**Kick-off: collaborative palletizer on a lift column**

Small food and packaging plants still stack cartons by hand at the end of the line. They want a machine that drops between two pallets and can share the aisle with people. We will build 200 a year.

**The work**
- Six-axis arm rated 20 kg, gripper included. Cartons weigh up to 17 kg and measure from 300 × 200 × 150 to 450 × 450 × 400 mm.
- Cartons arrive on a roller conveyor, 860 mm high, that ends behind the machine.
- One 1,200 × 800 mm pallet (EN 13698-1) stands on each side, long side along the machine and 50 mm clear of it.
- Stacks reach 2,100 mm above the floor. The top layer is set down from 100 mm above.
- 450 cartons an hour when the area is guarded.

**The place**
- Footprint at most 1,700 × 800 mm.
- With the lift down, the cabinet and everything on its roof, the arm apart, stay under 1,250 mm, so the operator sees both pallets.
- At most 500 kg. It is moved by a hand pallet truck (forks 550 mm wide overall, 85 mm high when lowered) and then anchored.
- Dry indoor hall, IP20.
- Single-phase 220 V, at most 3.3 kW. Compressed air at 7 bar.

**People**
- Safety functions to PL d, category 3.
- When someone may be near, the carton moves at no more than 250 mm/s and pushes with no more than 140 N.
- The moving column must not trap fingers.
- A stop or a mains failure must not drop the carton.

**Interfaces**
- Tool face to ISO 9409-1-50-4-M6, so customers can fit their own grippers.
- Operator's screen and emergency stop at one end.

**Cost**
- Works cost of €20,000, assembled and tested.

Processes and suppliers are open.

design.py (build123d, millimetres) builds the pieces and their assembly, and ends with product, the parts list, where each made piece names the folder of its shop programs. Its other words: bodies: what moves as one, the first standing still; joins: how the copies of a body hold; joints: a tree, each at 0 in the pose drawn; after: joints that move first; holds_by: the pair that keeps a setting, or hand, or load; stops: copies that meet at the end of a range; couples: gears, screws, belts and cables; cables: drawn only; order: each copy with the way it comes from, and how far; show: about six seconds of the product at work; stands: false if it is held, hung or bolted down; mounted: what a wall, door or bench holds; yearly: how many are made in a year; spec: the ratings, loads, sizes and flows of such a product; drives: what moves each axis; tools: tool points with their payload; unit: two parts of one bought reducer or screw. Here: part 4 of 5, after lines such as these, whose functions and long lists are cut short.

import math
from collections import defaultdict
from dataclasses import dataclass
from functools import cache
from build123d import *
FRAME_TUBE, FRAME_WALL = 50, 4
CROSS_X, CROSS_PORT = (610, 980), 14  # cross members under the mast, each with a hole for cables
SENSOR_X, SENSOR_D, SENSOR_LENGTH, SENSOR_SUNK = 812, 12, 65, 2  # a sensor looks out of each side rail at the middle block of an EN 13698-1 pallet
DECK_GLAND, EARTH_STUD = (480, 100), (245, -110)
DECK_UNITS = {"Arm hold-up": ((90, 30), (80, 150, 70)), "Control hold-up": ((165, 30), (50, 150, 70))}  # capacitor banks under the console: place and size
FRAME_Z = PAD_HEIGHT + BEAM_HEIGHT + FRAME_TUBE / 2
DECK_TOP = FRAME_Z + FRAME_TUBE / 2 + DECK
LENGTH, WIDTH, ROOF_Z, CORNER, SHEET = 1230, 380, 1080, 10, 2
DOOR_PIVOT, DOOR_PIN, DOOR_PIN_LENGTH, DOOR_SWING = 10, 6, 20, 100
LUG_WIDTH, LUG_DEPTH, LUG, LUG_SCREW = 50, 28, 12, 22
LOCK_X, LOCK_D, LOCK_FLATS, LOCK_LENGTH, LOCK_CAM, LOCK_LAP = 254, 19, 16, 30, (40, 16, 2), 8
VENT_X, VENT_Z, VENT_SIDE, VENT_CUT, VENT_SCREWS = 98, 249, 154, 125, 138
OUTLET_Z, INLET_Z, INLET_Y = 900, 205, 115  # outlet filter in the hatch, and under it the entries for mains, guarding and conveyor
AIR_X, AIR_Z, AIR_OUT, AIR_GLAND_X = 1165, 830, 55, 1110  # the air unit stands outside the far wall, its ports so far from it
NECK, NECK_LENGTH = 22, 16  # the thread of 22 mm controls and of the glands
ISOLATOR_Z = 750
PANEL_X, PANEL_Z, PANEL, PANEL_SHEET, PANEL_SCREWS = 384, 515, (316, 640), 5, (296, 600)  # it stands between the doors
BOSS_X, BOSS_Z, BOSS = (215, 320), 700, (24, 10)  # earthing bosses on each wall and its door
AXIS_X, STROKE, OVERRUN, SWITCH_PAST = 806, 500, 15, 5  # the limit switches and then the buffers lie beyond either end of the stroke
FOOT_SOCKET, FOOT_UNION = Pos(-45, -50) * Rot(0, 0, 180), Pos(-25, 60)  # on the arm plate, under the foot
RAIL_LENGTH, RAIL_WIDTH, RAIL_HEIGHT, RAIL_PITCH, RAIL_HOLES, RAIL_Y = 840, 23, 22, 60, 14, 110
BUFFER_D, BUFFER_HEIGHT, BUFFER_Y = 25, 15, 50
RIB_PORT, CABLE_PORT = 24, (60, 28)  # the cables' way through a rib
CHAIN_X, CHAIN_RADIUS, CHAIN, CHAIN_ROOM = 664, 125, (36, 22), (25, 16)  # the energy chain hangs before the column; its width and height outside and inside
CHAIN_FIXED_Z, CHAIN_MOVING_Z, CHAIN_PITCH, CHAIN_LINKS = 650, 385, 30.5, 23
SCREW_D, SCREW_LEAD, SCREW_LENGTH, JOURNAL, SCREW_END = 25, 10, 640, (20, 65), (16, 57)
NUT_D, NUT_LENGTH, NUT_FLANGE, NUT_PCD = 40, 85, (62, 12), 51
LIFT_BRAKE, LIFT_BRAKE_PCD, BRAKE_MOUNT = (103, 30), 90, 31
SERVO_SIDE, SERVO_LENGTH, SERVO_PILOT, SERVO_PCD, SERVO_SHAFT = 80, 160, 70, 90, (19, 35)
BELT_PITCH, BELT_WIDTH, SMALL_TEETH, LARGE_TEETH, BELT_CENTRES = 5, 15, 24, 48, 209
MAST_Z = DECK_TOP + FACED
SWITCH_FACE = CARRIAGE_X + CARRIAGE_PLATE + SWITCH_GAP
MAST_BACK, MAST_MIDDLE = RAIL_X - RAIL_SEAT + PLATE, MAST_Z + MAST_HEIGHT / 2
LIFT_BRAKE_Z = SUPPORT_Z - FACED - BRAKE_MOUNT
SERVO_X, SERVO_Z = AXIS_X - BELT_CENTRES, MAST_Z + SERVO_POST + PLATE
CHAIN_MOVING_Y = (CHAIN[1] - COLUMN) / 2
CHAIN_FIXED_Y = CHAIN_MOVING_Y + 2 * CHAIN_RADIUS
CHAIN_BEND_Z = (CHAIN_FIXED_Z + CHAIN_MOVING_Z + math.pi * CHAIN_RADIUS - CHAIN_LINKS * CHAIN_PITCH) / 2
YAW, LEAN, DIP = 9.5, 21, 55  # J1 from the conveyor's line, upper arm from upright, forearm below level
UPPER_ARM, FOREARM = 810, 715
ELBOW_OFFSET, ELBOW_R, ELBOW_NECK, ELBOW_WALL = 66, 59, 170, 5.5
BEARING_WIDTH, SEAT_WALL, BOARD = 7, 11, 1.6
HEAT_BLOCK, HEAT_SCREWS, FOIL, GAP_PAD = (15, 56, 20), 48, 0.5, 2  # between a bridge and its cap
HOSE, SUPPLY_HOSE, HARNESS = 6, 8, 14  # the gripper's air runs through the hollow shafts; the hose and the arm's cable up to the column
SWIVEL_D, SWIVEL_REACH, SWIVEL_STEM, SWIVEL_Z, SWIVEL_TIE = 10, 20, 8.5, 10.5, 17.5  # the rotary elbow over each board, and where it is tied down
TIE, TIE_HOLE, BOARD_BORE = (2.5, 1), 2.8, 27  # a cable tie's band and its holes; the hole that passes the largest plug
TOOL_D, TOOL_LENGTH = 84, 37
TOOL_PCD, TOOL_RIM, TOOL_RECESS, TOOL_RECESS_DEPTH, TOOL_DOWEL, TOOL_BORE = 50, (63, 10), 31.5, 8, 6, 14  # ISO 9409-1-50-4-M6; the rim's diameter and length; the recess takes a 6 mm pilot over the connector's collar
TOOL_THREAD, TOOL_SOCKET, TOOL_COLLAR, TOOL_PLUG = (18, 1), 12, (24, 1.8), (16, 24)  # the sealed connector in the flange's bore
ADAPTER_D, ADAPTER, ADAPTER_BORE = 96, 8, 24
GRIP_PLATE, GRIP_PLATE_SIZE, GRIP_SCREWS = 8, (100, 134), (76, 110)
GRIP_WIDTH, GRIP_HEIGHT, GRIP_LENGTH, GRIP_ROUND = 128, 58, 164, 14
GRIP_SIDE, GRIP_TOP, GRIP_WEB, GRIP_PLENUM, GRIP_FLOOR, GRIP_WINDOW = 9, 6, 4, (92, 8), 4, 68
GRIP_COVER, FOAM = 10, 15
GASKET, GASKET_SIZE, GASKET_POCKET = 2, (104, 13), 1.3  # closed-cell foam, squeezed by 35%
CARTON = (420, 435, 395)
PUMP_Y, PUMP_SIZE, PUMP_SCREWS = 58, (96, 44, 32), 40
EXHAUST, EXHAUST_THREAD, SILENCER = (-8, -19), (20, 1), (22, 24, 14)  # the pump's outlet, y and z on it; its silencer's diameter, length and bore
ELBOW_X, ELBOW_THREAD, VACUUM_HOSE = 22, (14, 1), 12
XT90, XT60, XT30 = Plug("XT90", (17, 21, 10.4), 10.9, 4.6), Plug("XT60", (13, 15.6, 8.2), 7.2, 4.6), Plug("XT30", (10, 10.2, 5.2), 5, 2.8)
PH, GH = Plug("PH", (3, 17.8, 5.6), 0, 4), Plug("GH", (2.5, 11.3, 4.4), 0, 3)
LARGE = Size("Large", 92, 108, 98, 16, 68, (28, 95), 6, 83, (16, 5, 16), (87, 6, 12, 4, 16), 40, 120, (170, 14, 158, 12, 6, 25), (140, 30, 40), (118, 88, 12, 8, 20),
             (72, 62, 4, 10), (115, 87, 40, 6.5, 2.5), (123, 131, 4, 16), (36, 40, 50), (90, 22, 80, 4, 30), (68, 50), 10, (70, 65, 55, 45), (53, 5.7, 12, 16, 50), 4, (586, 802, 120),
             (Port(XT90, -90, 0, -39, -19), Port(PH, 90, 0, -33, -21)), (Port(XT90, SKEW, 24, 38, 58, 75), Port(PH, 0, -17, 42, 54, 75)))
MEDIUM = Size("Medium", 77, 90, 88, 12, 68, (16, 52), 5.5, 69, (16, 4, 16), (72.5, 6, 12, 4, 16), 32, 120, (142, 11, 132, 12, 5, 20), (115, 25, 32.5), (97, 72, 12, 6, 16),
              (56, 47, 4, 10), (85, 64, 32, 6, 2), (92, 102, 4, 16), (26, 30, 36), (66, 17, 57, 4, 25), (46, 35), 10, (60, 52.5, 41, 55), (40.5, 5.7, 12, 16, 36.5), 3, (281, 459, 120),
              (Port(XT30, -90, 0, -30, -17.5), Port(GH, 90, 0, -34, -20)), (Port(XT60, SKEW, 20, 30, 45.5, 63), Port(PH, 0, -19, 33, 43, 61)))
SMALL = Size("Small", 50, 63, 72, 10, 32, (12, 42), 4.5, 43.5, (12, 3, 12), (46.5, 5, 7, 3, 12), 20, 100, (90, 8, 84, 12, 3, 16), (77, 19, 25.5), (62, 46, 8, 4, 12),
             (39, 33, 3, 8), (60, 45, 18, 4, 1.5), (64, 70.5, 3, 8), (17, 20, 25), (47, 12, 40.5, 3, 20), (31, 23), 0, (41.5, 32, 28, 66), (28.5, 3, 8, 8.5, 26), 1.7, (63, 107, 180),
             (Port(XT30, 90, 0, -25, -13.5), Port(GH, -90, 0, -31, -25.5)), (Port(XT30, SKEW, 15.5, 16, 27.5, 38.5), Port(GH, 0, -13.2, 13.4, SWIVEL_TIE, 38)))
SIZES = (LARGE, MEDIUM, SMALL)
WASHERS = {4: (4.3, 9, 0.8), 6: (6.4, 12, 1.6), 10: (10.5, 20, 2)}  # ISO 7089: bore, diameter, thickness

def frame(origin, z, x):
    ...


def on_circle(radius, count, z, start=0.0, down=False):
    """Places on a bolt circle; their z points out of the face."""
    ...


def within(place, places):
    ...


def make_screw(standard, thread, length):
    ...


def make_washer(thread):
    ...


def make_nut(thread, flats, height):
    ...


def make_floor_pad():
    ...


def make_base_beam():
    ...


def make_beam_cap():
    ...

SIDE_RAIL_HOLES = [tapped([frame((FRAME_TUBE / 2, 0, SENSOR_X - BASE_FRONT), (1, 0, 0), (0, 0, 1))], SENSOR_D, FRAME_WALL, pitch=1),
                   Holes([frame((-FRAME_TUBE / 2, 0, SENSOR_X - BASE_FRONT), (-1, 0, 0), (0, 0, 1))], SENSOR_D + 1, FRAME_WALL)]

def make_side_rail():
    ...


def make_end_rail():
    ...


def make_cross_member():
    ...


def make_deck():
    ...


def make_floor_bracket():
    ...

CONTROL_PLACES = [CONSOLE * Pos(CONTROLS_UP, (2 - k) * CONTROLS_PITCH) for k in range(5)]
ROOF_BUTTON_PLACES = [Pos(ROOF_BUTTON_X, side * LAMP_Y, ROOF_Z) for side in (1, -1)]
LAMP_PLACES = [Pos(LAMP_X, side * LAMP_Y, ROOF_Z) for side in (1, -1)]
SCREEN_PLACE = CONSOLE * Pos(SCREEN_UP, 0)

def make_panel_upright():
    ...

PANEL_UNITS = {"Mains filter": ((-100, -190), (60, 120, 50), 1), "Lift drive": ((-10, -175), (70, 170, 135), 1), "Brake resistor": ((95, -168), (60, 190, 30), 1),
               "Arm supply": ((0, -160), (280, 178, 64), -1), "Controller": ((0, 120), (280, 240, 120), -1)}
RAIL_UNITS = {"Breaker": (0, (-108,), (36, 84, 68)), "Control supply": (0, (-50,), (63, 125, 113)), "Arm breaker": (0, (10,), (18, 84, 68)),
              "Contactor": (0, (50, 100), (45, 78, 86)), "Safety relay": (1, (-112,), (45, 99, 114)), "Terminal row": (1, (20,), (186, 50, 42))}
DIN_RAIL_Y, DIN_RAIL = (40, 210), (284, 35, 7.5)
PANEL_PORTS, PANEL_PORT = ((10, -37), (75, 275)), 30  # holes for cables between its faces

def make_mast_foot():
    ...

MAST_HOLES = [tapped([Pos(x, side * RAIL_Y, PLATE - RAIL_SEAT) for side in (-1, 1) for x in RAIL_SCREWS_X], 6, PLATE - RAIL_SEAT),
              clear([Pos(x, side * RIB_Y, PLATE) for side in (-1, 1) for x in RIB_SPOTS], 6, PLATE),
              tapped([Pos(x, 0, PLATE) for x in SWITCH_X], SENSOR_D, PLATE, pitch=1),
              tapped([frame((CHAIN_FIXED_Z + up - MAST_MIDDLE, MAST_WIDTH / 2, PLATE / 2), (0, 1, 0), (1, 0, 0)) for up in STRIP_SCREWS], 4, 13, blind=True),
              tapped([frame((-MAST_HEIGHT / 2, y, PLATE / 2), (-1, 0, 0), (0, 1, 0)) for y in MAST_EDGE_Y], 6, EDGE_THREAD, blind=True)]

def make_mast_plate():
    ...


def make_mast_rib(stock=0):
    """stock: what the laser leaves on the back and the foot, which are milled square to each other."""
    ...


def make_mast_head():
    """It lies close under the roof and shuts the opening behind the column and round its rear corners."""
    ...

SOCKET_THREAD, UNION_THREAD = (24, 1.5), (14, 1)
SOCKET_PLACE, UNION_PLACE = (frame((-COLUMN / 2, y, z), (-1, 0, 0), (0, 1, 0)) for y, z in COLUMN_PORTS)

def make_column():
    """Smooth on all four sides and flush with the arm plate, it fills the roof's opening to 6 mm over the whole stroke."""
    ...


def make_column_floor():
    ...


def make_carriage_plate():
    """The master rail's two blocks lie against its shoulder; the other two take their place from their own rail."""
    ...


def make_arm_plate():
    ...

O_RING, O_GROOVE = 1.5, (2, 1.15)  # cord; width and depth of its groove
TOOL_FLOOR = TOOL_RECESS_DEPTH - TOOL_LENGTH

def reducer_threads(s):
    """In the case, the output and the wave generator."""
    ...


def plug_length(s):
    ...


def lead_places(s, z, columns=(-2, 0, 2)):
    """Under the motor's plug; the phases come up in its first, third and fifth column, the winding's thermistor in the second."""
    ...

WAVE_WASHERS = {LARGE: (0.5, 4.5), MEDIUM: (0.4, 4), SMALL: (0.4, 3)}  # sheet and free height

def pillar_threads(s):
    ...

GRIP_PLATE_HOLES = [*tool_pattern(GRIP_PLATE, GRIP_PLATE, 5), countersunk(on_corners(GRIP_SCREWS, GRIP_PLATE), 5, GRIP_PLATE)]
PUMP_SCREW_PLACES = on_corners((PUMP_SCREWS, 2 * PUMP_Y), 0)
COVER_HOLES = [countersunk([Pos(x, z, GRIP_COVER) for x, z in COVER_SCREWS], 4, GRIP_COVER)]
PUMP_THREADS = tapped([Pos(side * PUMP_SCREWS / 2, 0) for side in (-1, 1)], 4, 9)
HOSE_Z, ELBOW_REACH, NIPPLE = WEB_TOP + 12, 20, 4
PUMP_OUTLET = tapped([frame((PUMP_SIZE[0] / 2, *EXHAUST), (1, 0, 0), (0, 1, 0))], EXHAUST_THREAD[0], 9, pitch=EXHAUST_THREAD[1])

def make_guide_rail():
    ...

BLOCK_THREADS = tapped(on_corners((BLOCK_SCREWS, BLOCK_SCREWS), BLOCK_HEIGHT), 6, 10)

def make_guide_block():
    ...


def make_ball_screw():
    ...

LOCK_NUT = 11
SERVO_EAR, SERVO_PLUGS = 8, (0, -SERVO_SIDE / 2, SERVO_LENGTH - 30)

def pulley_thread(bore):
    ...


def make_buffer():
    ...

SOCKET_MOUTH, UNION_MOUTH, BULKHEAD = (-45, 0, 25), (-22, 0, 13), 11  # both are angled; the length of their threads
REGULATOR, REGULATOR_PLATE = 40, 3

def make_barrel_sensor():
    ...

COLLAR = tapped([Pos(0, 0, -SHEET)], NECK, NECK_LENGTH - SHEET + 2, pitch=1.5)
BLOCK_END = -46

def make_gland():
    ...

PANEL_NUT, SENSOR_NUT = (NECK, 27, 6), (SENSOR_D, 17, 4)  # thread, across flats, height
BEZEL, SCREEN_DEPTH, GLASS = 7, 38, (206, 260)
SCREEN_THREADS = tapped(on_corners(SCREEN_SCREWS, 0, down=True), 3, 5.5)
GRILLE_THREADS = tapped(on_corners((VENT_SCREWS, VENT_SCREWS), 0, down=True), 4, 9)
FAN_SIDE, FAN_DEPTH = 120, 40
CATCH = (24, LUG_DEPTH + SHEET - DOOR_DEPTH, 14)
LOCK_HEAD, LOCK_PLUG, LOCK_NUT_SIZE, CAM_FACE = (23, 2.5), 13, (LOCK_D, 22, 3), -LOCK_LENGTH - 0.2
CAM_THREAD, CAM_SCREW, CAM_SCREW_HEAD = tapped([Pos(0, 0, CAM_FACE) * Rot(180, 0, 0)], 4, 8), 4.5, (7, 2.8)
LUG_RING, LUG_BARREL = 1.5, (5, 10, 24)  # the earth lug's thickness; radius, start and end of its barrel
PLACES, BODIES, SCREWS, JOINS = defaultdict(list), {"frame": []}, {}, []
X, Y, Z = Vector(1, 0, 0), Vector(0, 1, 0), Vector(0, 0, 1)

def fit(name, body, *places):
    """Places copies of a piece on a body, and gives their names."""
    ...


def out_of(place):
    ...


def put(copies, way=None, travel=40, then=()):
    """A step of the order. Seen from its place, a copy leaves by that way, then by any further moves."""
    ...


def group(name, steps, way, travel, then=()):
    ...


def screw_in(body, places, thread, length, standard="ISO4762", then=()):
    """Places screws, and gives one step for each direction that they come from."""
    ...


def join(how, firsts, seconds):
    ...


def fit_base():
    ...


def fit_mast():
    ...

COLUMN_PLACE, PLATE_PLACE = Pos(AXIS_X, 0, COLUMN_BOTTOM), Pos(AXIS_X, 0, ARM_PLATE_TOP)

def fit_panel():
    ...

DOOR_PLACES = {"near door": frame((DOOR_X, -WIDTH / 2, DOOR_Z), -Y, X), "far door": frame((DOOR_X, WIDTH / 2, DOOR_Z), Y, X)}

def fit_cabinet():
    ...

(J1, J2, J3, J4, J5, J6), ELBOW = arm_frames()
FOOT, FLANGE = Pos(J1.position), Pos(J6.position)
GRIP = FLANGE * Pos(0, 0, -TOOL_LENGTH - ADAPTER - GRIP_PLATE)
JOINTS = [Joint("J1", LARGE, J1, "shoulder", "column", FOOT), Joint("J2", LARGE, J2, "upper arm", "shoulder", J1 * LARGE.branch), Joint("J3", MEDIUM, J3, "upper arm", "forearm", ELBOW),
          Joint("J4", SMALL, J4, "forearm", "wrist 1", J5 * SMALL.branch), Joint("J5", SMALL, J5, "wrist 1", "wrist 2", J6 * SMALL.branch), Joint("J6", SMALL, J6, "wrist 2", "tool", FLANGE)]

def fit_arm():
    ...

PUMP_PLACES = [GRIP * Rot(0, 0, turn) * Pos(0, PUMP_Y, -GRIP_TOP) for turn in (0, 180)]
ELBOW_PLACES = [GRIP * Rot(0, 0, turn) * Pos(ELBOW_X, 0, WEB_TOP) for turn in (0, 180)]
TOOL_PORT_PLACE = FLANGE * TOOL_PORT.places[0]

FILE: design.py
def fit_gripper():
    face = FLANGE * Pos(0, 0, -TOOL_LENGTH)
    dowel, body = fit("Tool dowel", "tool", face * Pos(TOOL_PCD / 2, 0, -ADAPTER - GRIP_PLATE + 4)), fit("Gripper body", "tool", GRIP)
    join("press", dowel, ["Tool flange-1"])
    steps = put(fit("Tool socket", "tool", TOOL_PORT_PLACE) + fit("Tool plug", "tool", TOOL_PORT_PLACE), -Z)
    steps += put(dowel, -Z) + put(fit("Gripper adapter", "tool", face), -Z) + put(fit("Gripper plate", "tool", GRIP), -Z)
    steps += screw_in("tool", within(GRIP, on_circle(TOOL_PCD / 2, 4, 0, 45, down=True)), 6, 25)
    inner = put(body) + put(fit("Hose elbow", "tool", *ELBOW_PLACES), Z, 6, [Y * 120])
    inner += put(fit("Vacuum pump", "tool", PUMP_PLACES[0]), Y, 70) + put(fit("Release valve", "tool", PUMP_PLACES[1]), -Y, 70) + screw_in("tool", within(GRIP, PUMP_SCREW_PLACES), 4, 12, "ISO10642")
    inner += put(fit("Silencer", "tool", PUMP_PLACES[0] * PUMP_OUTLET.places[0]), X)
    for k in (-1, 1):
        end = GRIP * frame((0, k * GRIP_LENGTH / 2, 0), k * Y, -k * X)
        inner += group(f"cover {k + 1}", put(fit("Gripper cover", "tool", end)) + put(fit("Gripper gasket", "tool", end * Pos(0, 0, GASKET_POCKET - GASKET)), -k * Y), k * Y, 40)
        inner += screw_in("tool", within(end, COVER_HOLES[0].places), 4, 20, "ISO10642")
    foam = fit("Foam pad", "tool", GRIP * Pos(0, 0, -GRIP_HEIGHT - FOAM))
    join("glue", foam, body)
    steps += group("gripper", inner + put(foam, -Z), -Z, 20) + screw_in("tool", within(GRIP, GRIP_PLATE_HOLES[2].places), 5, 14, "ISO10642")
    return steps + put(fit("Carton", "tool", GRIP * Pos(0, 0, -GRIP_HEIGHT - FOAM)), -Z)  # held by the vacuum, on foam that is drawn unsqueezed


ORDER = fit_base() + fit_mast() + fit_panel() + fit_cabinet() + fit_arm() + fit_gripper()


def placed(name, piece):
    return [place * piece for place in PLACES[name]]


def placed_screws(name):
    return placed(name, make_screw(*SCREWS[name]))


# ================================================================ pieces
def made(name, material, finish, **more):
    return {name: {"folder": name.lower().replace(" ", "_"), "material": material, "finish": finish, **more}}


def bought(name, sold_as, material, finish, grams, *threads):
    return {name: {"bought": sold_as, "material": material, "finish": finish, "grams": grams, **({"threads": [t for some in threads for t in some]} if threads else {})}}


def female(holes):
    return [{"male": False, "d": holes.d, "pitch": holes.lead, "from": list(p.position), "to": list((p * Pos(0, 0, -holes.depth)).position)} for p in holes.places]


def thread(male, d, pitch, z0, z1):
    return [{"male": male, "d": d, "pitch": pitch, "from": [0, 0, z0], "to": [0, 0, z1]}]


STEEL, SHEET_STEEL, BAR, CASTING = "mild steel S235", "steel DC01", "aluminium 6061-T6", "aluminium A356"
WHITE, CABINET_WHITE, BLACK = "#dcdad5 paint", "#d5d3cc paint", "#161616 paint"
# Grams of a drive's bought parts: reducer case, output, wave generator; stator, windings, rotor; brake magnet, disc; encoder rings; bearing; encoder head; motor plug
DRIVE_GRAMS = {LARGE: (4000, 1540, 660, 1120, 360, 950, 620, 90, 60, 12, 33, 28, 12), MEDIUM: (2300, 900, 400, 570, 150, 460, 270, 40, 30, 8, 26, 15, 10), SMALL: (700, 280, 120, 165, 38, 130, 100, 20, 14, 4, 18, 8, 3)}
# Each motor's rated N m, rpm and amps, and its peak amps. Through a gear of 75% efficiency it gives the joint's rating.
MOTORS = {LARGE: (6.8, 2400, 41, 54), MEDIUM: (3.2, 2400, 19, 31), SMALL: (0.85, 3000, 6.5, 11)}
BRAKES = {LARGE: 10, MEDIUM: 4.5, SMALL: 1}  # N m: three times what the loaded arm sends back through the gear
SWING_BRAKE = 2  # N m: J1 holds no weight, and this stops the carton at 3.7 m/s2 if it closes at full speed


def brake_pieces(kind, s, torque):
    brake, grams = f"thin spring-applied brake {torque} N m, 24 V, bore {s.shaft[1]} with two flats", DRIVE_GRAMS[s]
    return bought(f"{kind} brake magnet", brake, "steel", "blackened steel", grams[6]) | bought(f"{kind} brake disc", brake, "steel", "grey steel", grams[7])


def drive_pieces(s):
    n, grams, (case, output, hub) = s.name, DRIVE_GRAMS[s], reducer_threads(s)
    reducer = f"strain wave reducer, lightweight sealed hollow unit {s.gear} with crossed roller bearing, {s.ratio} to 1, {s.rating[0]} N m average, {s.rating[1]} peak"
    motor = f"frameless torque motor {s.stator[0]} x {s.stator[2]}, 48 V, " + "{} N m, {} rpm, {} A, {} A peak, with thermistor".format(*MOTORS[s])
    encoder = f"dual absolute encoder {s.rings[0]} and {s.rings[1]}, inductive, hollow, 17 bit on the motor and 19 bit on the output, each with its own 3.3 V and SPI"
    bearing = f"thin section ball bearing {s.shaft[1]} x {s.shaft[1] + 12} x {BEARING_WIDTH}, sealed"
    washer = f"wave spring washer for a {s.shaft[1] + 12} mm bearing, " + "{} thick, {} free, 40 N".format(*WAVE_WASHERS[s])
    return (made(f"{n} housing", CASTING, WHITE) | made(f"{n} cap", BAR, WHITE) | made(f"{n} tube fitting", BAR, WHITE) | made(f"{n} seam ring", "rubber EPDM", "#77777f rubber")
            | made(f"{n} output flange", BAR, "aluminium") | made(f"{n} motor seat", BAR, "aluminium") | made(f"{n} cable tube", BAR, "aluminium")
            | made(f"{n} rotor shaft", "alloy steel 42CrMo4", "bright steel") | made(f"{n} drive board", "FR4", "green")
            | bought(f"{n} circular spline", reducer, "alloy steel", "grey steel", grams[0], female(case)) | bought(f"{n} flexspline", reducer, "bearing steel", "bright steel", grams[1], female(output))
            | bought(f"{n} wave generator", reducer, "alloy steel", "bright steel", grams[2], female(hub))
            | bought(f"{n} stator", motor, "laminated silicon steel", "steel", grams[3]) | bought(f"{n} windings", motor, "copper, potted", "copper", grams[4])
            | bought(f"{n} rotor", motor, "steel ring with neodymium magnets", "nickel", grams[5])
            | brake_pieces(n, s, BRAKES[s])
            | bought(f"{n} motor encoder ring", encoder, "stainless steel", "dark grey steel", grams[8]) | bought(f"{n} output encoder ring", encoder, "stainless steel", "dark grey steel", grams[9])
            | bought(f"{n} encoder head", encoder, "aluminium, with a plain bearing", "black aluminium", grams[11])
            | bought(f"{n} motor plug", f"blind-mate receptacle 2 x 5, pitch {s.plug[1]:g}, keyed, {30 if s.rib else 8.5} A a contact", "pa66", "black plastic", grams[12])
            | {f"{n} wave washer": {"bought": washer, "material": "spring steel", "finish": "bright steel", "grams": s.shaft[1] / 40, "flexible": True}}
            | bought(f"{n} bearing inner", bearing, "bearing steel", "bright steel", 0.4 * grams[10]) | bought(f"{n} bearing outer", bearing, "bearing steel", "bright steel", 0.6 * grams[10])
            | bought(f"{n} pillar", f"hexagon standoff M3 x {s.board_z - s.seat_end:g}, male and female", "brass", "brass", 4, female(pillar_threads(s)), thread(True, 3, 0.5, 0, -5))
            | {f"{n} cap seal": {"bought": f"O-ring {2 * (s.cap[0] - O_GROOVE[1]):.0f} x {O_RING}, NBR 70", "material": "rubber NBR", "finish": "black rubber"}})


def pieces():
    guide, screw = f"profile rail and carriage 25, standard, {RAIL_LENGTH} long, 26.5 kN", f"ball screw and nut {SCREW_D} x {SCREW_LEAD}, thread {SCREW_LENGTH} long, 29 kN"
    support, servo = "ball screw support FK20 with two angular contact bearings", "AC servo motor 80 mm, 220 V 750 W, 2.4 N m, 3000 rpm, with 3.2 N m brake and absolute encoder"
    button, lamp, screen, fan = "industrial push button 22 mm, momentary, flush", "dome signal lamp 50 mm, LED 24 V 1 W", "touch panel 12.1 inch, 24 V 12 W, IP65", "filter fan 150 mm, 24 V 6 W, IP54"
    brake, lock = "flat spring-applied brake 8 N m, 24 V 25 W, bore 16, keyway, with two-channel pulse sensor, 50 a turn", "key lock for a 19 x 16 hole, 30 long, with a screw-on cam 40, keyed alike"
    catch, union_thread = "coded safety switch 24 V with holding magnet, 50 N, and its actuator", thread(True, *UNION_THREAD, 0, -BULKHEAD)
    coupling = "push-pull hybrid connector M18 x 1 with sealing ring, IP67, for 6 mm hose and 8 signal pins, keyed"
    neck_thread, collar, barrel = thread(True, NECK, 1.5, -1, -NECK_LENGTH), female(COLLAR), thread(True, SENSOR_D, 1, -2, -SENSOR_LENGTH)
    out = {name: {"bought": f"{standard} M{d}x{length}"} for name, (standard, d, length) in SCREWS.items()} | {f"Washer M{d}": {"bought": f"ISO7089 M{d}"} for d in WASHERS}
    for name in ("Floor pad", "Base beam", "Beam cap", "Side rail", "End rail", "Cross member", "Deck", "Floor bracket", "Panel upright", "Mast head", "Servo plate"):
        out |= made(name, STEEL, BLACK)
    for name in ("Mast foot", "Mast plate", "Mast rib", "Bearing plate", "Column floor", "Electrical panel", "Fixed chain bracket", "Moving chain bracket"):
        out |= made(name, STEEL, "zinc steel")
    for name in ("Sole", "Door lug", "Arm plate"):
        out |= made(name, STEEL, CABINET_WHITE)
    for name in ("Front wall", "Rear wall", "Roof", "Door", "Rear hatch"):
        out |= made(name, SHEET_STEEL, CABINET_WHITE)
    for name in ("Foot", "Upper arm tube", "Forearm tube", "Root fitting"):
        out |= made(name, BAR, WHITE)
    for name in ("Carriage plate", "Brake mount", "Long post", "Short post", "Heat block"):
        out |= made(name, BAR, "aluminium")
    out["Side rail"]["threads"], out["Mast plate"]["threads"] = female(SIDE_RAIL_HOLES[0]), female(MAST_HOLES[2])
    for s in SIZES:
        out |= drive_pieces(s)
    for plug, sold_as, colour, grams in ((XT90, "2 poles, 45 A, 90 A peak", "yellow", 8), (XT60, "2 poles, 45 A, 60 A peak", "yellow", 4), (XT30, "2 poles, 20 A, 30 A peak", "yellow", 1), (PH, "8 poles, 2 A", "white", 0.6), (GH, "8 poles, 1 A", "white", 0.3)):
        out |= bought(f"{plug.name} plug", f"keyed cable plug {plug.name}, {sold_as}", "pa66", f"{colour} plastic", grams)
        out |= bought(f"{plug.name} tie", f"cable tie {TIE[0]} x 100 with a saddle for {plug.pitch + plug.core:g} mm", "pa66", "white plastic", 0.2)
    out |= bought("Elbow tie", f"cable tie {TIE[0]} x 100 with a saddle for {SWIVEL_D} mm", "pa66", "white plastic", 0.3)
    out |= bought("Rotary elbow", f"rotary push-in elbow for {HOSE} mm hose, 10 bar, 500 rpm", "pbt and brass", "black plastic", 7)
    for colour, finish in (("Red", "#c23a22"), ("Green", "#4f9a40"), ("Blue", "#1c55c4"), ("White", "#e6e6e6")):
        out |= bought(f"{colour} button", button, "pc", f"{finish} plastic", 3)
    for name, sold_as, finish, grams in (("Mains filter", "mains filter 250 V 20 A", "tin", 500), ("Lift drive", "servo drive 220 V 750 W with safe torque off, brake output, encoder output and a built-in braking resistor of 50 ohm", "dark grey plastic", 1500),
                                         ("Brake resistor", "braking resistor 1.2 ohm 300 W, 2400 W for 2 s, with 54 V chopper and thermostat", "aluminium", 900), ("Arm supply", "power supply 220 V to 48 V 3000 W, enclosed", "aluminium", 4000),
                                         ("Controller", "robot controller 24 V 60 W with CAN FD, 32 inputs and 32 outputs", "dark grey paint", 5500), ("Breaker", "circuit breaker 2 poles C20, for 35 mm rail", "white plastic", 240),
                                         ("Control supply", "power supply 220 V to 24 V 240 W, for 35 mm rail", "aluminium", 1000), ("Arm breaker", "DC circuit breaker 1 pole C40, 60 V, for 35 mm rail", "white plastic", 120),
                                         ("Contactor", "DC contactor 63 A, coil 24 V, for 35 mm rail", "grey plastic", 480),
                                         ("Arm hold-up", "capacitor buffer module 48 V 5 F, 2500 J down to 36 V, with charge limiter, 63 A fuse and bleeder", "aluminium", 1000),
                                         ("Control hold-up", "capacitor buffer module 24 V 10 A, 600 J, with a contact for loss of supply", "aluminium", 500),
                                         ("Safety relay", "safety controller 24 V, PL d category 3, with robot motion monitor on two terminated CAN ports, two counter inputs, guard inputs, instant and delayed 4 A outputs, for 35 mm rail", "yellow plastic", 350),
                                         ("Terminal row", "terminal blocks 10 and 2.5 mm2, 30 poles with earth and 24 V fuses of 2 and 4 A, for 35 mm rail", "grey plastic", 420)):
        out |= bought(name, sold_as, "steel and plastics", finish, grams)
    return (out | brake_pieces("Swing", LARGE, SWING_BRAKE) | made("Elbow", CASTING, WHITE) | made("Column", "aluminium 6063-T6", CABINET_WHITE)
            | made("Tool flange", BAR, "aluminium") | made("Gripper adapter", BAR, BLACK) | made("Gripper plate", BAR, "aluminium") | made("Gripper body", "aluminium 6063-T6", "aluminium")
            | made("Gripper cover", "acetal (POM)", "black plastic") | made("Gripper gasket", "foam", "black foam") | made("Foam pad", "foam", "black foam")
            | {"Foot dowel": {"bought": "ISO2338 8x20"}, "Tool dowel": {"bought": "ISO2338 6x20"}, "Clocking dowel": {"bought": "ISO2338 4x10"}, "Clinch nut": {"bought": "CLINCH M4"}}
            | bought("Heat foil", f"insulating heat foil {FOIL}, 5 W/mK, cut to size", "silicone", "grey rubber", 1) | bought("Gap pad", f"self-adhesive thermal gap pad {GAP_PAD}, 6 W/mK, cut to size", "silicone", "blue rubber", 5)
            | bought("Lift brake", brake, "steel", "zinc steel", 1150) | bought("Lift brake rotor", brake, "steel", "grey steel", 150)
            | bought("Lock barrel", lock, "zinc die-cast", "chrome", 29, thread(True, LOCK_D, 1, 0, -LOCK_LENGTH)) | bought("Lock plug", lock, "zinc die-cast", "chrome", 24, female(CAM_THREAD))
            | bought("Lock cam", lock, "steel", "zinc steel", 12, thread(True, CAM_THREAD.d, CAM_THREAD.lead, CAM_FACE, CAM_FACE + CAM_SCREW)) | bought("Barrel nut", lock, "steel", "zinc steel", 3, thread(False, LOCK_D, 1, 0, LOCK_NUT_SIZE[2]))
            | bought("Air regulator", "filter regulator with gauge and lockable shut-off and exhaust valve, 0.5 to 8 bar, 900 l/min, for 8 mm hose", "aluminium", "grey plastic", 480)
            | bought("Air union", "push-in bulkhead elbow M14 x 1 for 8 mm hose", "brass", "nickel", 30, union_thread) | bought("Foot union", "push-in bulkhead elbow M14 x 1, 8 to 6 mm hose", "brass", "nickel", 30, union_thread)
            | bought("Energy chain end", f"end link with tie comb of an energy chain {CHAIN_ROOM[0]} x {CHAIN_ROOM[1]} inside, radius {CHAIN_RADIUS}, {CHAIN_LINKS} links", "pa66", "black plastic", 12)
            | bought("Door pin", f"slotted spring pin {DOOR_PIN} x {DOOR_PIN_LENGTH}, drawn closed", "spring steel", "blackened steel", 3)
            | bought("Guide rail", guide, "bearing steel", "ground steel", 2700) | bought("Guide block", guide, "bearing steel", "ground steel", 510, female(BLOCK_THREADS))
            | bought("Ball screw", screw, "bearing steel", "bright steel", 2500, thread(True, SCREW_D, SCREW_LEAD, 0, SCREW_LENGTH), thread(True, JOURNAL[0], 1, -JOURNAL[1], 14 - JOURNAL[1]))
            | bought("Ball nut", screw, "bearing steel", "grey steel", 570, thread(False, SCREW_D, SCREW_LEAD, -NUT_FLANGE[1], NUT_LENGTH - NUT_FLANGE[1]))
            | bought("Support housing", support, "steel", "blackened steel", 900) | bought("Support rings", support, "bearing steel", "bright steel", 220)
            | bought("Lock nut", "bearing lock nut M20 x 1", "steel", "blackened steel", 40, thread(False, JOURNAL[0], 1, -LOCK_NUT, 0))
            | bought("Servo case", servo, "aluminium", "black paint", 2700) | bought("Servo rotor", servo, "steel", "bright steel", 800)
            | bought("Screw pulley", f"timing pulley HTD 5M, {LARGE_TEETH} teeth, 15 mm belt, bore {SCREW_END[0]}, keyway", "aluminium", "aluminium", 210, female(pulley_thread(SCREW_END[0])))
            | bought("Motor pulley", f"timing pulley HTD 5M, {SMALL_TEETH} teeth, 15 mm belt, bore 19, keyway", "aluminium", "aluminium", 45, female(pulley_thread(SERVO_SHAFT[0])))
            | bought("Belt", "toothed belt HTD 600-5M-15, drawn without its teeth", "rubber", "black rubber", 35)
            | bought("Buffer", f"polyurethane buffer {BUFFER_D} x {BUFFER_HEIGHT} with M6 stud", "rubber", "black rubber", 16, thread(True, 6, 1, 0, -10))
            | bought("Limit switch", "inductive sensor M12, 24 V, flush, factor 1: 4 mm on steel and aluminium alike", "brass", "nickel", 30, barrel)
            | bought("Sensor nut", "thin nut M12 x 1", "brass", "nickel", 4, thread(False, SENSOR_D, 1, 0, SENSOR_NUT[2]))
            | bought("Arm socket", "hybrid bulkhead connector M24 with its angled plug, 2 x 63 A, earth on the shell and 8 signal pins, keyed", "brass", "nickel", 220, thread(True, *SOCKET_THREAD, 0, -BULKHEAD))
            | {"Carton": {"bought": "shipping carton, drawn empty", "material": "card", "finish": "#c39a5c paint", "grams": 700, "prop": True}}
            | bought("Pallet sensor", "photoelectric sensor M12, 24 V, diffuse, 300 mm", "brass", "nickel", 30, barrel)
            | bought("Screen case", screen, "aluminium", "black plastic", 2100, female(SCREEN_THREADS)) | bought("Screen glass", screen, "glass", "#3c3c3e plastic", 200)
            | bought("Button bezel", button, "zinc", "#8c8c8c plastic", 25, neck_thread) | bought("Selector", "selector switch 22 mm, two positions", "pa66", "#333333 plastic", 25, neck_thread)
            | bought("Emergency stop", "emergency stop button 22 mm, mushroom 40, turn to release", "pa66", "#a01820 plastic", 35, neck_thread)
            | bought("Contact block", "contact block 2 poles 24 V on a 22 mm collar", "pa66", "grey plastic", 25, collar)
            | bought("Isolator handle", "isolator handle 60 mm for 22 mm hole, lockable", "pa66", "#8f1218 plastic", 70, neck_thread) | bought("Isolator body", "isolator switch 2 poles 250 V 32 A", "pa66", "grey plastic", 160, collar)
            | bought("Lamp base", lamp, "pc", "#3a3a3a plastic", 45, neck_thread) | bought("Grey dome", lamp, "pc", "#a4a4a8 plastic", 15) | bought("Green dome", lamp, "pc", "#1f9438 plastic", 15)
            | bought("Gland", "cable gland M22 x 1.5 with an insert for its cables, IP68", "pa66", "black plastic", 12, neck_thread) | bought("Panel nut", "panel nut M22 x 1.5", "pa66", "black plastic", 3, thread(False, NECK, 1.5, 0, PANEL_NUT[2]))
            | bought("Inlet grille", fan, "abs", "#cfcfd2 plastic", 180, female(GRILLE_THREADS)) | bought("Fan", fan, "pbt", "black plastic", 260)
            | bought("Outlet grille", "outlet filter 150 mm, IP54", "abs", "#cfcfd2 plastic", 180, female(GRILLE_THREADS))
            | bought("Door catch", catch, "abs", "black plastic", 15) | bought("Door keeper", catch, "abs", "black plastic", 10)
            | bought("DIN rail", f"mounting rail EN 60715 35 x 7.5, {DIN_RAIL[0]} long", "steel", "zinc steel", 115)
            | bought("Earth lug", "crimp ring lug M6 for two 4 mm2 wires, with serrated lock washer", "copper", "tin", 6)
            | bought("Earth boss", f"weld-on earthing boss M6, {BOSS[0]} x {BOSS[1]}, masked for coating", "mild steel", "copper", 33, thread(False, 6, 1, 0, BOSS[1]))
            | bought("Grommet", f"cable grommet for a {PANEL_PORT} mm hole in {PANEL_SHEET} mm sheet", "rubber", "black rubber", 5)
            | bought("Frame grommet", f"cable grommet for a {CROSS_PORT} mm hole in {FRAME_WALL} mm sheet", "rubber", "black rubber", 2)
            | bought("Vacuum pump", "multistage ejector with two cartridges and one exhaust port, 4 bar 210 l/min, draws 85 l/min at -40 kPa and 50 at -60, -90 kPa at most", "aluminium", "grey plastic", 210, female(PUMP_THREADS), female(PUMP_OUTLET))
            | bought("Silencer", f"straight-through silencer M20 x 1, bore {SILENCER[2]}", "pbt", "black plastic", 8, thread(True, *EXHAUST_THREAD, 0, 2 - PUMP_OUTLET.depth))
            | bought("Tool socket", coupling, "brass", "nickel", 14, thread(True, *TOOL_THREAD, 0, -TOOL_SOCKET)) | bought("Tool plug", coupling, "brass", "nickel", 22)
            | bought("Release valve", "valve unit 24 V 2 W with a bistable supply valve, blow-off valve, vacuum switch with two levels and CAN node, with 120 ohm across each of two pairs", "aluminium", "blue plastic", 170, female(PUMP_THREADS))
            | bought("Hose elbow", f"push-in elbow M14 x 1 for {VACUUM_HOSE} mm hose", "pbt and aluminium", "black plastic", 18, thread(True, *ELBOW_THREAD, 0, -GRIP_WEB)))


# ================================================================ motion
def arm_joint(joint, parent, limits):
    """The joint, and the hinge of its rotor. Each turns about the way that its cap points."""
    at, axis = list(joint.place.position), list(out_of(joint.place))
    return [{"name": joint.name, "type": "hinge", "on": parent, "moves": ({joint.body, joint.output_body} - {parent}).pop(), "at": at, "axis": axis, "range": limits},
            {"name": f"{joint.name} rotor", "type": "hinge", "on": joint.body, "moves": f"{joint.name} rotor", "at": at, "axis": axis}]


ELBOW_BEND, ELBOW_RANGE = 90 - LEAN + DIP, 160
PARENTS = ("column", "shoulder", "upper arm", "forearm", "wrist 1", "wrist 2")
# Each board keeps its joint's whole turns in flash; the brake holds the joint while it is unpowered.
# The controller keeps the arm clear of the cabinet, the pallets and itself, so not every pair of these angles can be reached
RANGES = [[-360 - YAW, 360 - YAW], [LEAN - 360, LEAN + 360], [ELBOW_BEND - ELBOW_RANGE, ELBOW_BEND + ELBOW_RANGE], [-360, 360], [-360, 360], [-360, 360]]
TOOL_POINT = (GRIP * Pos(0, 0, -GRIP_HEIGHT - FOAM)).position


def reach(x, y, z, lift, turn=0, tilt=0):
    """Joint values that bring the foam pad to a point, facing down."""
    offset = 2 * LARGE.seam - MEDIUM.seam - ELBOW_OFFSET + 2 * SMALL.seam
    out = math.sqrt((x - AXIS_X) ** 2 + y ** 2 - offset ** 2)
    yaw = math.degrees(math.atan2(y, x - AXIS_X) + math.atan2(offset, out))
    run, rise = out - 2 * SMALL.seam, z - TOOL_POINT.Z + J5.position.Z - J2.position.Z - lift
    span = math.hypot(run, rise)
    lean = 90 - math.degrees(math.atan2(rise, run) + math.acos((UPPER_ARM ** 2 + span ** 2 - FOREARM ** 2) / (2 * UPPER_ARM * span)))
    dip = math.degrees(math.acos((FOREARM ** 2 + span ** 2 - UPPER_ARM ** 2) / (2 * FOREARM * span)) - math.atan2(rise, run))
    values = (yaw - YAW, LEAN - lean, (DIP - LEAN) - (dip - lean), DIP - dip, tilt, turn + YAW - yaw)
    return {"lift": lift, **{joint.name: round(value, 1) for joint, value in zip(JOINTS, values)}}


PICK, DROP = (TOOL_POINT.X, TOOL_POINT.Y), (740, -1085)  # the conveyor's end, and the next free place on the near pallet
PALLET_TOP = 148
SHOW = [{"move": reach(*PICK, 1700, 300), "seconds": 1.6}, {"move": reach(*DROP, 1600, 300, tilt=10), "seconds": 1.4}, {"move": reach(*DROP, 900, 0), "seconds": 1.7},
        {"move": reach(*DROP, PALLET_TOP + CARTON[2], 0), "seconds": 1}, {"move": {"lift": 0}, "seconds": 0.4}]

# ================================================================ cables
BEND = 3.3  # radius of a bend that lies still, by the diameter


def cable(d, colour, *runs):
    """Each run is a body, a frame and corner points in that frame; the corners are rounded, and a fourth number at one is its own radius."""
    corners = [(body, (place * Pos(*p[:3])).position, (*p, BEND * d)[3]) for body, place, *points in runs for p in points]
    ways = [(b[1] - a[1]).normalized() for a, b in zip(corners, corners[1:])]
    through = [(*corners[0][:2], ways[0])]
    for (body, spot, radius), before, after in zip(corners[1:], ways, ways[1:]):
        back = radius * math.tan(math.radians(before.get_angle(after)) / 2)
        through += [(body, spot - before * back, before), (body, spot + after * back, after)] if back > 0.5 else [(body, spot, after)]
    through.append((*corners[-1][:2], ways[-1]))
    through = through[:1] + [b for a, b in zip(through, through[1:]) if (b[1] - a[1]).length > 0.1]
    return {"d": d, "finish": f"{colour} rubber", "through": [[body, [round(v, 2) for v in spot], [round(v, 3) for v in way]] for body, spot, way in through]}


def backward(runs):
    return [(body, place, *points[::-1]) for body, place, *points in runs[::-1]]


BUS, AIR = 2, 3  # the arm's lines: two power cores, the bus and the hose


def line_of(ports, k):
    """The port of a core or of the bus, and how far the line lies beside the plug's middle."""
    port = ports[k == BUS]
    return port, (k - 0.5) * port.plug.pitch


def lane(s, k):
    """Where a line lies at the output's end of a hollow shaft: the hose in the middle, the others loose round it."""
    if k == AIR:
        return 0, 0
    port, x = line_of(s.shaft_ports, k)
    return x, math.sqrt(((HOSE + port.plug.core) / 2 + 0.2) ** 2 - x ** 2) * (-1 if k == BUS else 1)


def plug_end(s, port, aside, along=None):
    return tuple(port.at(along or port.mouth + port.plug.size[0], aside, s.board_z + port.plug.axis).position)

def shaft_run(joint, k):
    """From the plug through its tie and down the hollow shaft, winding round the hose by the angle at which the joint stands."""
    s, (x, y), across = joint.size, lane(joint.size, k), (joint.place.inverse() * joint.output_place).x_axis.direction
    end = (joint.output_body, joint.output_place, (x, y, s.lip - 3.5))
    if k == AIR:
        return [(joint.body, joint.place, (0, 0, s.board_z + SWIVEL_Z - SWIVEL_STEM)), end]
    port, aside = line_of(s.shaft_ports, k)
    start, tie, turn, length = plug_end(s, port, aside), plug_end(s, port, aside, port.tie), s.shaft_ports[0].angle + 90, s.brake_end - 10 - s.lip
    twist = math.remainder(math.degrees(math.atan2(across.Y, across.X)) - turn, 360)
    winding = [(joint.body if n < 4 else joint.output_body, joint.place * Rot(0, 0, turn + twist * n / 6), (x, y, s.lip + length * (1 - n / 6))) for n in range(7)]
    return [(joint.body, joint.place, start, tie), (joint.body, joint.place * Rot(0, 0, turn), (x, y, tie[2] + 1.5 * (k == BUS))), *winding, end]  # the bus arches over the board's edge


def branch_run(joint, k, onward=None):
    """From the plug or the rotary elbow over the board's flat, down beside the motor and out through the branch, toward the next hollow shaft if there is one."""
    s = joint.size
    if k == AIR:
        start, d = (SWIVEL_REACH, 0, s.board_z + SWIVEL_Z), HOSE
        x, y, top = max(s.branch_ports[1].down, SWIVEL_REACH + BEND * HOSE), *start[1:]
    else:
        port, aside = line_of(s.branch_ports, k)
        start, (x, y, top), d = plug_end(s, port, aside), plug_end(s, port, aside, port.down), port.plug.core
    middle = s.seam - (lane(onward.size, k)[0] if onward else (-6, -12, 8, 0)[k])
    aside = (HOSE / 2 + d / 2 + 0.3, HOSE / 2 + 1.5 * d + 0.5, -HOSE / 2 - d, 0)[k] if onward else y
    points = [start, (x, y, top), (x, y, top - 7 * d), (x, aside, middle)]
    return [(joint.body, joint.place, *points, *([] if onward else [(s.seam + s.fitting_end, aside, middle)]))]


def bulkhead(k, top):
    """The socket or the union of a line, on the column's side or on the arm plate."""
    return PLATE_PLACE * (FOOT_UNION if k == AIR else FOOT_SOCKET) if top else COLUMN_PLACE * (UNION_PLACE if k == AIR else SOCKET_PLACE)


def riser(k):
    aside = (-6, 6, 0, 0)[k]
    return [("column", bulkhead(k, False), (aside, 0, -BULKHEAD), (aside, 0, -50), (aside, -100, -50)), ("column", bulkhead(k, True), (0, -aside, -150), (0, -aside, -BULKHEAD))]


def foot_loop(k):
    """A turn round the inside of the foot, which lets the arm be lifted off the plate far enough to pull plug and hose."""
    (x, y), aside, (reach, _, z) = lane(LARGE, k), (6, 0, -6, 0)[k], UNION_MOUTH if k == AIR else SOCKET_MOUTH
    start = (PLATE_PLACE.inverse() * bulkhead(k, True) * Pos(reach, aside, z)).position
    if k == AIR:
        turn = [(-70, start.Y, z), (-70, y, z), (x, y, z)]
    elif k == BUS:
        turn = [(30, start.Y, z), (66, -35, z + 20), (66, y, z + 20), (x, y, z + 20)]
    else:
        turn = [(55 + aside, start.Y, z), (55 + aside, 45 + aside, z), (x, 45 + aside, z), (x, y, z)]
    return [("column", PLATE_PLACE, tuple(start), *turn)]


def arm_stretches(k):
    """One line from the arm plate to J6's board, in the stretches between boards, each with the ports that set its size."""
    j1, j2, j3, j4, j5, j6 = JOINTS
    bend, thick, thin = [("forearm", ELBOW, (*lane(MEDIUM, k), -ELBOW_OFFSET + (6, 12, -8, 0)[k]))], LARGE.shaft_ports, SMALL.shaft_ports
    return [(thick, foot_loop(k) + backward(shaft_run(j1, k))), (thick, branch_run(j1, k, j2) + backward(shaft_run(j2, k))), (thick, branch_run(j2, k) + backward(branch_run(j3, k))),
            (thin, shaft_run(j3, k) + bend + backward(branch_run(j4, k))), (thin, shaft_run(j4, k) + backward(branch_run(j5, k, j4))), (thin, shaft_run(j5, k) + backward(branch_run(j6, k, j5)))]


def arm_cables():
    cables = [cable(SUPPLY_HOSE, "blue", *riser(AIR))] + [cable(HOSE, "blue", *runs) for _, runs in arm_stretches(AIR)]
    for k, colour in enumerate(("red", "black", "grey")):
        cables += [cable(ports[k == BUS].plug.core, colour, *runs) for ports, runs in ((LARGE.shaft_ports, riser(k)), *arm_stretches(k))]
    for joint in JOINTS:
        s, half = joint.size, plug_length(joint.size) / 2
        for d, colour, columns in ((s.lead, "orange", (-2, 0, 2)), (1.6, "white", [-1])):  # phases and thermistor, up to their contacts on the header's pins
            cables += [cable(d, colour, (joint.body, joint.place * lead, (0, 0, s.stator_end + s.stator[3]), (0, 0, s.board_z - 4))) for lead in lead_places(s, 0, columns)]
        for z in (s.seat_end + 7, s.seat_end + 8.5):  # brake
            cables.append(cable(1.2, "blue", (joint.body, joint.place, (-math.sqrt(s.brake[0] ** 2 / 4 - (half + 8) ** 2), half + 8, z), (-s.plug[0], half + 8, z), (-s.plug[0], half, z))))
    face, bus, feed = PUMP_Y - PUMP_SIZE[1] / 2, lane(SMALL, BUS)[1], ELBOW_X + 16
    for k, d, colour, y, z in ((BUS, GH.core, "grey", bus, -16), (AIR, HOSE, "blue", 0, -26)):  # to the tool socket, and from its plug to the valves
        cables += [cable(d, colour, *shaft_run(JOINTS[-1], k), ("tool", FLANGE, (0, y, TOOL_FLOOR + TOOL_SOCKET))),
                   cable(d, colour, ("tool", FLANGE, (0, y, TOOL_FLOOR - TOOL_COLLAR[1] - TOOL_PLUG[1])), ("tool", GRIP, (0, y, z), (0, -face, z)))]
    cables.append(cable(HOSE, "blue", ("tool", GRIP, (feed, -face, -16), (feed, face, -16))))  # air to the ejector
    return cables + [cable(VACUUM_HOSE, "blue", ("tool", GRIP, (side * ELBOW_X, side * ELBOW_REACH, HOSE_Z), (side * ELBOW_X, side * (face - NIPPLE), HOSE_Z))) for side in (-1, 1)]


def wire(d, colour, *points):
    return cable(d, colour, ("frame", Location(), *points))


def terminal(name, side, along=0, out=30, k=0):
    """A point on a side of a unit (top, foot, left or right), so far along that side and out from the panel."""
    if name in RAIL_UNITS:
        rail, spots, size = RAIL_UNITS[name]
        spot, face = (spots[k], DIN_RAIL_Y[rail]), 1
    else:
        spot, size, face = PANEL_UNITS[name]
    x, z = {"top": (along, size[1] / 2), "foot": (along, -size[1] / 2), "left": (-size[0] / 2, along), "right": (size[0] / 2, along)}[side]
    return PANEL_X + spot[0] + x, -face * out, PANEL_Z + spot[1] + z


def level(point, z):
    return *point[:2], z


def bridge(d, colour, start, end, z):
    """Up or down from one terminal, across at a height, and on to another."""
    return wire(d, colour, start, level(start, z), level(end, z), end)


def straight(d, colour, start, name, side):
    """From a terminal straight to the facing side of another unit."""
    x, _, z = terminal(name, side)
    return wire(d, colour, start, level(start, z) if side in ("top", "foot") else (x, *start[1:]))


TRUNK_Y = 162  # leads from the rear run along the walls, clear of the lift
ISOLATOR_FOOT = ISOLATOR_Z - 30
LOW_PORT, HIGH_PORT = (PANEL_Z + z for _, z in PANEL_PORTS)


def chain_run(mouth):
    """Down the energy chain, round its bend and up to a mouth on the column."""
    x, y, z = mouth.position
    low = CHAIN_BEND_Z - CHAIN_RADIUS
    return [("frame", Location(), (x, CHAIN_FIXED_Y, CHAIN_FIXED_Z), (x, CHAIN_FIXED_Y, low, CHAIN_RADIUS)),
            ("column", Location(), (x, CHAIN_MOVING_Y, low, CHAIN_RADIUS), (x, CHAIN_MOVING_Y, CHAIN_MOVING_Z), *[(x, CHAIN_MOVING_Y, z), (x, y, z)] * (z > CHAIN_MOVING_Z))]


def deck_terminal(name, end, along=0):
    (x, y), (_, length, height) = DECK_UNITS[name]
    return x + along, y + end * (length / 2 - 12), DECK_TOP + height + 8


def power_cables():
    breaker, resistor, braking, row = terminal("Breaker", "top"), terminal("Brake resistor", "top", 20, 22), terminal("Terminal row", "foot", 86, 22), terminal("Terminal row", "right", 0, 27)
    mouth, arm_store, control_store = bulkhead(0, False) * Pos(*SOCKET_MOUTH), deck_terminal("Arm hold-up", 1), deck_terminal("Control hold-up", -1, 8)
    arm_rail, control_rail = terminal("Arm supply", "left", 0, 52), terminal("Control supply", "left", -50, 66)
    plug_y, plug_z = SERVO_PLUGS[1] - 15, SERVO_Z + SERVO_PLUGS[2]
    cables = [wire(11, "black", (LENGTH + 90, -INLET_Y, INLET_Z), (1195, -INLET_Y, INLET_Z), (1130, -TRUNK_Y, 200), (200, -TRUNK_Y, 200), (200, -TRUNK_Y, 600), (45, 0, 600), (45, 0, ISOLATOR_FOOT)),  # mains
              wire(8, "black", (45, -25, ISOLATOR_Z), (45, -85, ISOLATOR_Z), (45, -85, 650), level(breaker, 650), breaker),
              straight(8, "black", terminal("Breaker", "foot"), "Mains filter", "top"),
              straight(8, "black", terminal("Mains filter", "right"), "Lift drive", "left"),
              straight(6, "black", terminal("Mains filter", "top", 24), "Control supply", "foot"),
              bridge(8, "black", terminal("Mains filter", "foot"), terminal("Arm supply", "foot", -100, 40), 176),
              bridge(8, "red", terminal("Arm supply", "top", PANEL_PORTS[0][0]), terminal("Arm breaker", "foot"), LOW_PORT),
              bridge(8, "red", terminal("Arm breaker", "top"), terminal("Contactor", "top", 14), 630),
              bridge(8, "red", terminal("Contactor", "foot", -10), terminal("Contactor", "foot", k=1), 482),
              straight(8, "red", terminal("Contactor", "top", -10, k=1), "Terminal row", "foot"),
              wire(6, "red", braking, level(braking, 670), (516, -22, 630), (516, -22, 490), level(resistor, 465), resistor),
              straight(6, "blue", terminal("Control supply", "top"), "Terminal row", "foot"),
              wire(8, "red", arm_store, level(arm_store, arm_rail[2]), (170, *arm_rail[1:]), arm_rail),
              wire(6, "blue", control_store, level(control_store, 330), (control_store[0], *control_rail[1:]), control_rail),
              cable(HARNESS, "black", ("frame", Location(), row, (590, *row[1:]), (600, 60, 780), (mouth.position.X, CHAIN_FIXED_Y, 780)), *chain_run(mouth))]  # a chain cable, bent to 9 diameters
    for d, colour, z in ((8, "orange", plug_z + 10), (6, "grey", plug_z - 10)):  # lift motor with brake, and its encoder
        start = level(terminal("Lift drive", "right", out=85), z)
        cables.append(wire(d, colour, start, (SERVO_X, *start[1:]), (SERVO_X, plug_y, z)))
    start, z = terminal("Safety relay", "foot", 14, 80), LIFT_BRAKE_Z - 20  # the screw's brake and its pulse sensor
    return cables + [wire(6, "blue", start, level(start, 625), (start[0], -150, 600), (start[0], -150, z), (530, -150, z), (580, -105, z), (705, -105, z), (705, 0, z), (AXIS_X - LIFT_BRAKE[0] / 2, 0, z))]


def air_hoses():
    """From the site to the air unit, and from that through its gland and over the far door to the energy chain."""
    y, mouth = WIDTH / 2 + AIR_OUT, bulkhead(AIR, False) * Pos(*UNION_MOUTH)
    way = [(AIR_X - REGULATOR / 2, y), (AIR_GLAND_X, y), (AIR_GLAND_X, 145), (1065, 145), (1020, TRUNK_Y), (790, TRUNK_Y), (730, CHAIN_FIXED_Y), (mouth.position.X, CHAIN_FIXED_Y)]
    return [wire(SUPPLY_HOSE, "blue", (LENGTH + 90, y, AIR_Z), (AIR_X + 1.5 * REGULATOR, y, AIR_Z)),
            cable(SUPPLY_HOSE, "blue", ("frame", Location(), *[(*p, AIR_Z) for p in way]), *chain_run(mouth))]


def chain_links():
    """The links between the chain's two ends are drawn as their two side bands."""
    band = (CHAIN[0] - CHAIN_ROOM[0]) / 2
    return [cable(band, "black", *chain_run(Pos(CHAIN_X + side * (CHAIN[0] - band) / 2, 0))) for side in (-1, 1)]


def earth_wires():
    """From the mains cable to the deck and on to the terminals; from these to the cabinet, and a strap to each door."""
    (x, y), (r, _, end), row, onward = EARTH_STUD, LUG_BARREL, terminal("Terminal row", "foot", -88, 35), terminal("Terminal row", "foot", -82, 35)
    z, lug_y, lug_z = DECK_TOP + r + 0.5, WIDTH / 2 - SHEET - BOSS[1] - r - 0.5, BOSS_Z - end
    cables = [wire(4, "green", (60, 0, ISOLATOR_FOOT), (60, 0, 640), (60, -140, 560), (x - 60, -140, 230), (x - 2, -55, 215), (x - 2, -55, z), (x - 2, y + end, z)),
              wire(4, "green", row, level(row, 665), (x + 2, -75, 620), (x + 2, -55, 560), (x + 2, -55, z), (x + 2, y + end, z)),
              wire(4, "green", onward, level(onward, 668), (BOSS_X[0] + 60, -130, 650), (BOSS_X[0] - 2, -lug_y, 640), (BOSS_X[0] - 2, -lug_y, lug_z))]
    for side, door in zip((-1, 1), DOOR_PLACES):
        wall_x, door_x = BOSS_X[0] + 2, BOSS_X[1]
        cables.append(cable(4, "green", ("frame", Location(), (wall_x, side * lug_y, lug_z), (wall_x, side * lug_y, 630), (wall_x + 25, side * 145, 480), (door_x - 15, side * 145, 480)),
                            (door, Location(), (door_x, side * lug_y, 630), (door_x, side * lug_y, lug_z))))
    return cables


def signal_cables():
    drive, fan, screen = terminal("Lift drive", "top", 0, 100), terminal("Terminal row", "top", -86, 25), terminal("Controller", "top", -84, 60)
    cables = [straight(5, "blue", terminal("Safety relay", "right", 0, 25), "Terminal row", "left"),  # 24 V, safe 24 V, reset and feedback
              straight(5, "grey", terminal("Safety relay", "right", 12, 25), "Terminal row", "left"),  # both of the arm's CAN pairs
              bridge(5, "grey", terminal("Lift drive", "top", -20, 128), terminal("Safety relay", "foot", 0, 78), 610),  # the lift motor's encoder, and safe torque off
              bridge(4, "grey", deck_terminal("Control hold-up", -1, -8), terminal("Safety relay", "foot", -16, 76), 635),  # loss of supply
              bridge(4, "blue", terminal("Safety relay", "foot", -4, 62), terminal("Contactor", "top", -14, 62), 645),
              bridge(4, "blue", terminal("Safety relay", "foot", 4, 52), terminal("Contactor", "top", 12, 52, 1), 655),
              bridge(5, "grey", drive, terminal("Terminal row", "foot", -30, 25), 680),  # bus
              bridge(7, "grey", terminal("Controller", "top", PANEL_PORTS[1][0], 60), terminal("Terminal row", "top", 55, 25), HIGH_PORT),  # 24 V, bus, inputs and outputs
              wire(3, "blue", (VENT_X + FAN_SIDE / 2, -165, 290), (175, -165, 290), (175, -165, 810), level(fan, 810), fan),
              cable(6, "grey", ("frame", SCREEN_PLACE, (0, 60, -SCREEN_DEPTH), (0, 60, -SCREEN_DEPTH - 40)), ("frame", Location(), level(screen, 870), screen))]
    end = terminal("Controller", "right", -75, 100)  # from the conveyor: carton sensor and release
    cables.append(wire(11, "grey", (LENGTH + 90, INLET_Y, INLET_Z), (1195, INLET_Y, INLET_Z), (1130, TRUNK_Y, 215), (600, TRUNK_Y, 215), (600, *end[1:]), end))
    end = terminal("Safety relay", "top", 14, 70)  # from the site's scanner or fence
    cables.append(wire(11, "yellow", (LENGTH + 90, 0, INLET_Z), (1170, 0, INLET_Z), (1170, 0, 300), (1200, -150, 400), (1200, -TRUNK_Y, 850), (720, -TRUNK_Y, 850), (600, -130, 850), (380, -130, 820), level(end, 820), end))
    for k, switch in enumerate(PLACES["Limit switch"]):
        z, end, x = switch.position.Z, terminal("Controller", "right", 10 * k - 50, 90), MAST_BACK + CABLE_PORT[0] + 6 * k - 3
        low, drop = MAST_Z + CABLE_PORT[1] + 6 * k - 3, [(1100, 0, z), (1100, 0, 230)] * k
        cables.append(wire(4, "grey", (SWITCH_FACE + SENSOR_LENGTH, 0, z), *drop, (x, 30 * k, low), (x, TRUNK_Y, low), (585 - 8 * k, TRUNK_Y, low), (585 - 8 * k, *end[1:]), end))
    for side, sensor in zip((-1, 1), PLACES["Pallet sensor"]):
        end = terminal("Controller", "foot", DECK_GLAND[0] - PANEL_X, DECK_GLAND[1] + 2.2 * side)
        cables.append(wire(4, "grey", tuple((sensor * Pos(0, 0, -SENSOR_LENGTH)).position), (SENSOR_X, end[1], FRAME_Z), level(end, FRAME_Z), end))
    for k, catch in enumerate(PLACES["Door catch"]):
        (x, y, z), end = (catch * Pos(0, LUG_SCREW, -CATCH[2] / 2)).position, terminal("Safety relay", "top", 0, 60 + 20 * k)
        cables.append(wire(4, "grey", (x - CATCH[0] / 2, y, z), (560, y, z), (560, y, 900 + 6 * k), (560, end[1], 900 + 6 * k), level(end, 830), end))
    for k, place in enumerate(CONTROL_PLACES + ROOF_BUTTON_PLACES + LAMP_PLACES):
        back = -NECK_LENGTH if place in LAMP_PLACES else BLOCK_END
        end = terminal("Safety relay", "top", 0, 25) if k == 1 else terminal("Terminal row", "top", 12 * k - 74, 25)  # the second is the emergency stop
        cables.append(cable(4, "grey", ("frame", place, (0, 0, back), (0, 0, back - 22)), ("frame", Location(), level(end, 865), end)))
    return cables


# Rails
#   220 V 16 A at most: gland, isolator, 20 A breaker, filter; then the arm supply, the control supply and the lift drive.
#   Earth: the deck, the terminals, the cabinet and both doors by lugs of their own; the column and arm by a core of the harness and the socket's shell.
#   48 V 40 A, 48 A for seconds: arm supply with its hold-up, 40 A breaker, two contactors in series, terminals with the braking resistor, energy chain, the two arm sockets, and 6 mm2 from board to board up to J3.
#     Behind a 20 A fuse on J3's board, 2.5 mm2 to J4, J5 and J6. A motor's rated amps flow in its phases; from the rail it takes them only at full torque and full speed
#     (J2: 38 A), and the controller plans the joints' powers to sum to 2300 W at most. The resistor takes 2400 W at 54 V, more than J1 and J2 return at their peaks.
#   24 V 10 A: control supply with its hold-up, fused terminals; controller, screen, safety relay, lamps, fan, sensors, and with two CAN pairs in the arm's bus to each board and the gripper.
#     Each pair ends in 120 ohm in the safety relay and in the gripper's valve unit.
#   Safe 24 V 4 A: from the safety relay through two pins of the arm's bus. It alone feeds the six brake coils (2.8 A) and enables the gate drivers, whatever the processors do.
#   Air 7 bar, 210 l/min while gripping: lockable valve and regulator outside, gland, energy chain, unions on column and arm plate, a hose from each rotary elbow to the next, tool connector, valve unit, ejector (4 bar).
# Loads and inputs
#   J1 to J6: the motor's three orange leads, its white thermistor pair and the brake's two blue leads end in the motor plug under the joint's own board; the encoder's head plugs in beside it.
#   Speed, force and position: on each board one processor reads the motor's encoder and a second the output's. Both read the phase currents, which must sum to nothing, either can shut the gates,
#     and each reports on its own CAN pair to the safety relay. That compares them, and holds the carton to 250 mm/s and 140 N unless the site's scanner or fence (yellow cable) says that nobody is near.
#     If the channels disagree, one falls silent or a limit is passed, it drops contactors and safe 24 V at once.
#   Lift: motor and its brake by the orange cable and encoder by the grey one to the lift drive, which repeats the encoder to the safety relay. The two limit switches go to the controller.
#     The screw's brake and pulse sensor hang on the safety relay by the blue cable. If screw and motor differ by 2 mm, the belt has failed: an instant output drops that brake, and the column stops within 40 mm.
#   Gripper: the valve unit with its vacuum switch hangs on the bus behind J6. Its supply valve is bistable, so the vacuum stays on in a stop and when the mains fails, as long as compressed air flows.
#     Full speed needs -65 kPa. From -50 kPa (porous board, or an open cell) the carton goes at 250 mm/s with ramps of 1.5 m/s2, which ask 5 N m of the pad; with less it isn't lifted.
#   Emergency stop, door switches, guarding and the control hold-up's contact: to the safety relay. The drives stop at 4 m/s2 at the carton, in 0.6 s from full speed;
#     after 1 s the relay drops both contactors, the safe 24 V and the lift drive's torque, and all brakes close. When the mains fails or the isolator is turned,
#     the hold-ups carry that same stop: 2300 W for 1 s at 48 V, and 240 W for 2.5 s at 24 V.
#   To free a person: with the selector turned and the blue button held, the relay gives the safe 24 V alone, and the joint chosen on the screen is moved by hand against its shorted motor.
#   Selector, buttons and lamps go through the terminals to the controller; pallet sensors and the conveyor's signals go to it directly.
# In the arm every core is a loose, fine-stranded PTFE wire, which winds round the hose and takes up its slack in the branch. The bus's eight are drawn as one
# The tool plug's leads have the slack to let the gripper's body down from its plate, and are drawn without it
# Other cables of several cores are drawn as one too, and in the cabinet without their plugs and the ties that hold them to the walls
CABLES = power_cables() + earth_wires() + signal_cables() + air_hoses() + chain_links() + arm_cables()

if __name__ == "__main__":
    assembly = Compound(children=[
        *placed("Side rail", make_side_rail()),  # Side rail
        *placed("End rail", make_end_rail()),  # End rail
        *placed("Cross member", make_cross_member()),  # Cross member
        *placed("Base beam", make_base_beam()),  # Base beam
        *placed("Beam cap", make_beam_cap()),  # Beam cap
        *placed("Floor pad", make_floor_pad()),  # Floor pad
        *placed("Deck", make_deck()),  # Deck
        *placed("Panel upright", make_panel_upright()),  # Panel upright
        *placed("Floor bracket", make_floor_bracket()),  # Floor bracket
        *placed("Pallet sensor", make_barrel_sensor()),  # Pallet sensor
        *placed("Sensor nut", make_nut(*SENSOR_NUT)),  # Sensor nut
        *placed("Gland", make_gland()),  # Gland
        *placed("Mast foot", make_mast_foot()),  # Mast foot
        *placed("Mast plate", make_mast_plate()),  # Mast plate
        *placed("Mast head", make_mast_head()),  # Mast head
        *placed("Mast rib", make_mast_rib()),  # Mast rib
        *placed("Washer M10", make_washer(10)),  # Washer M10
        *placed("Guide block", make_guide_block()),  # Guide block
        *placed("Guide rail", make_guide_rail()),  # Guide rail
        *placed("Buffer", make_buffer()),  # Buffer
        *placed("Limit switch", make_barrel_sensor()),  # Limit switch
        *placed("Column", make_column()),  # Column
        *placed("Column floor", make_column_floor()),  # Column floor
        *placed("Arm plate", make_arm_plate()),  # Arm plate
        *placed("Carriage plate", make_carriage_plate()),  # Carriage plate
        *placed("Ball screw", make_ball_screw()),  # Ball screw
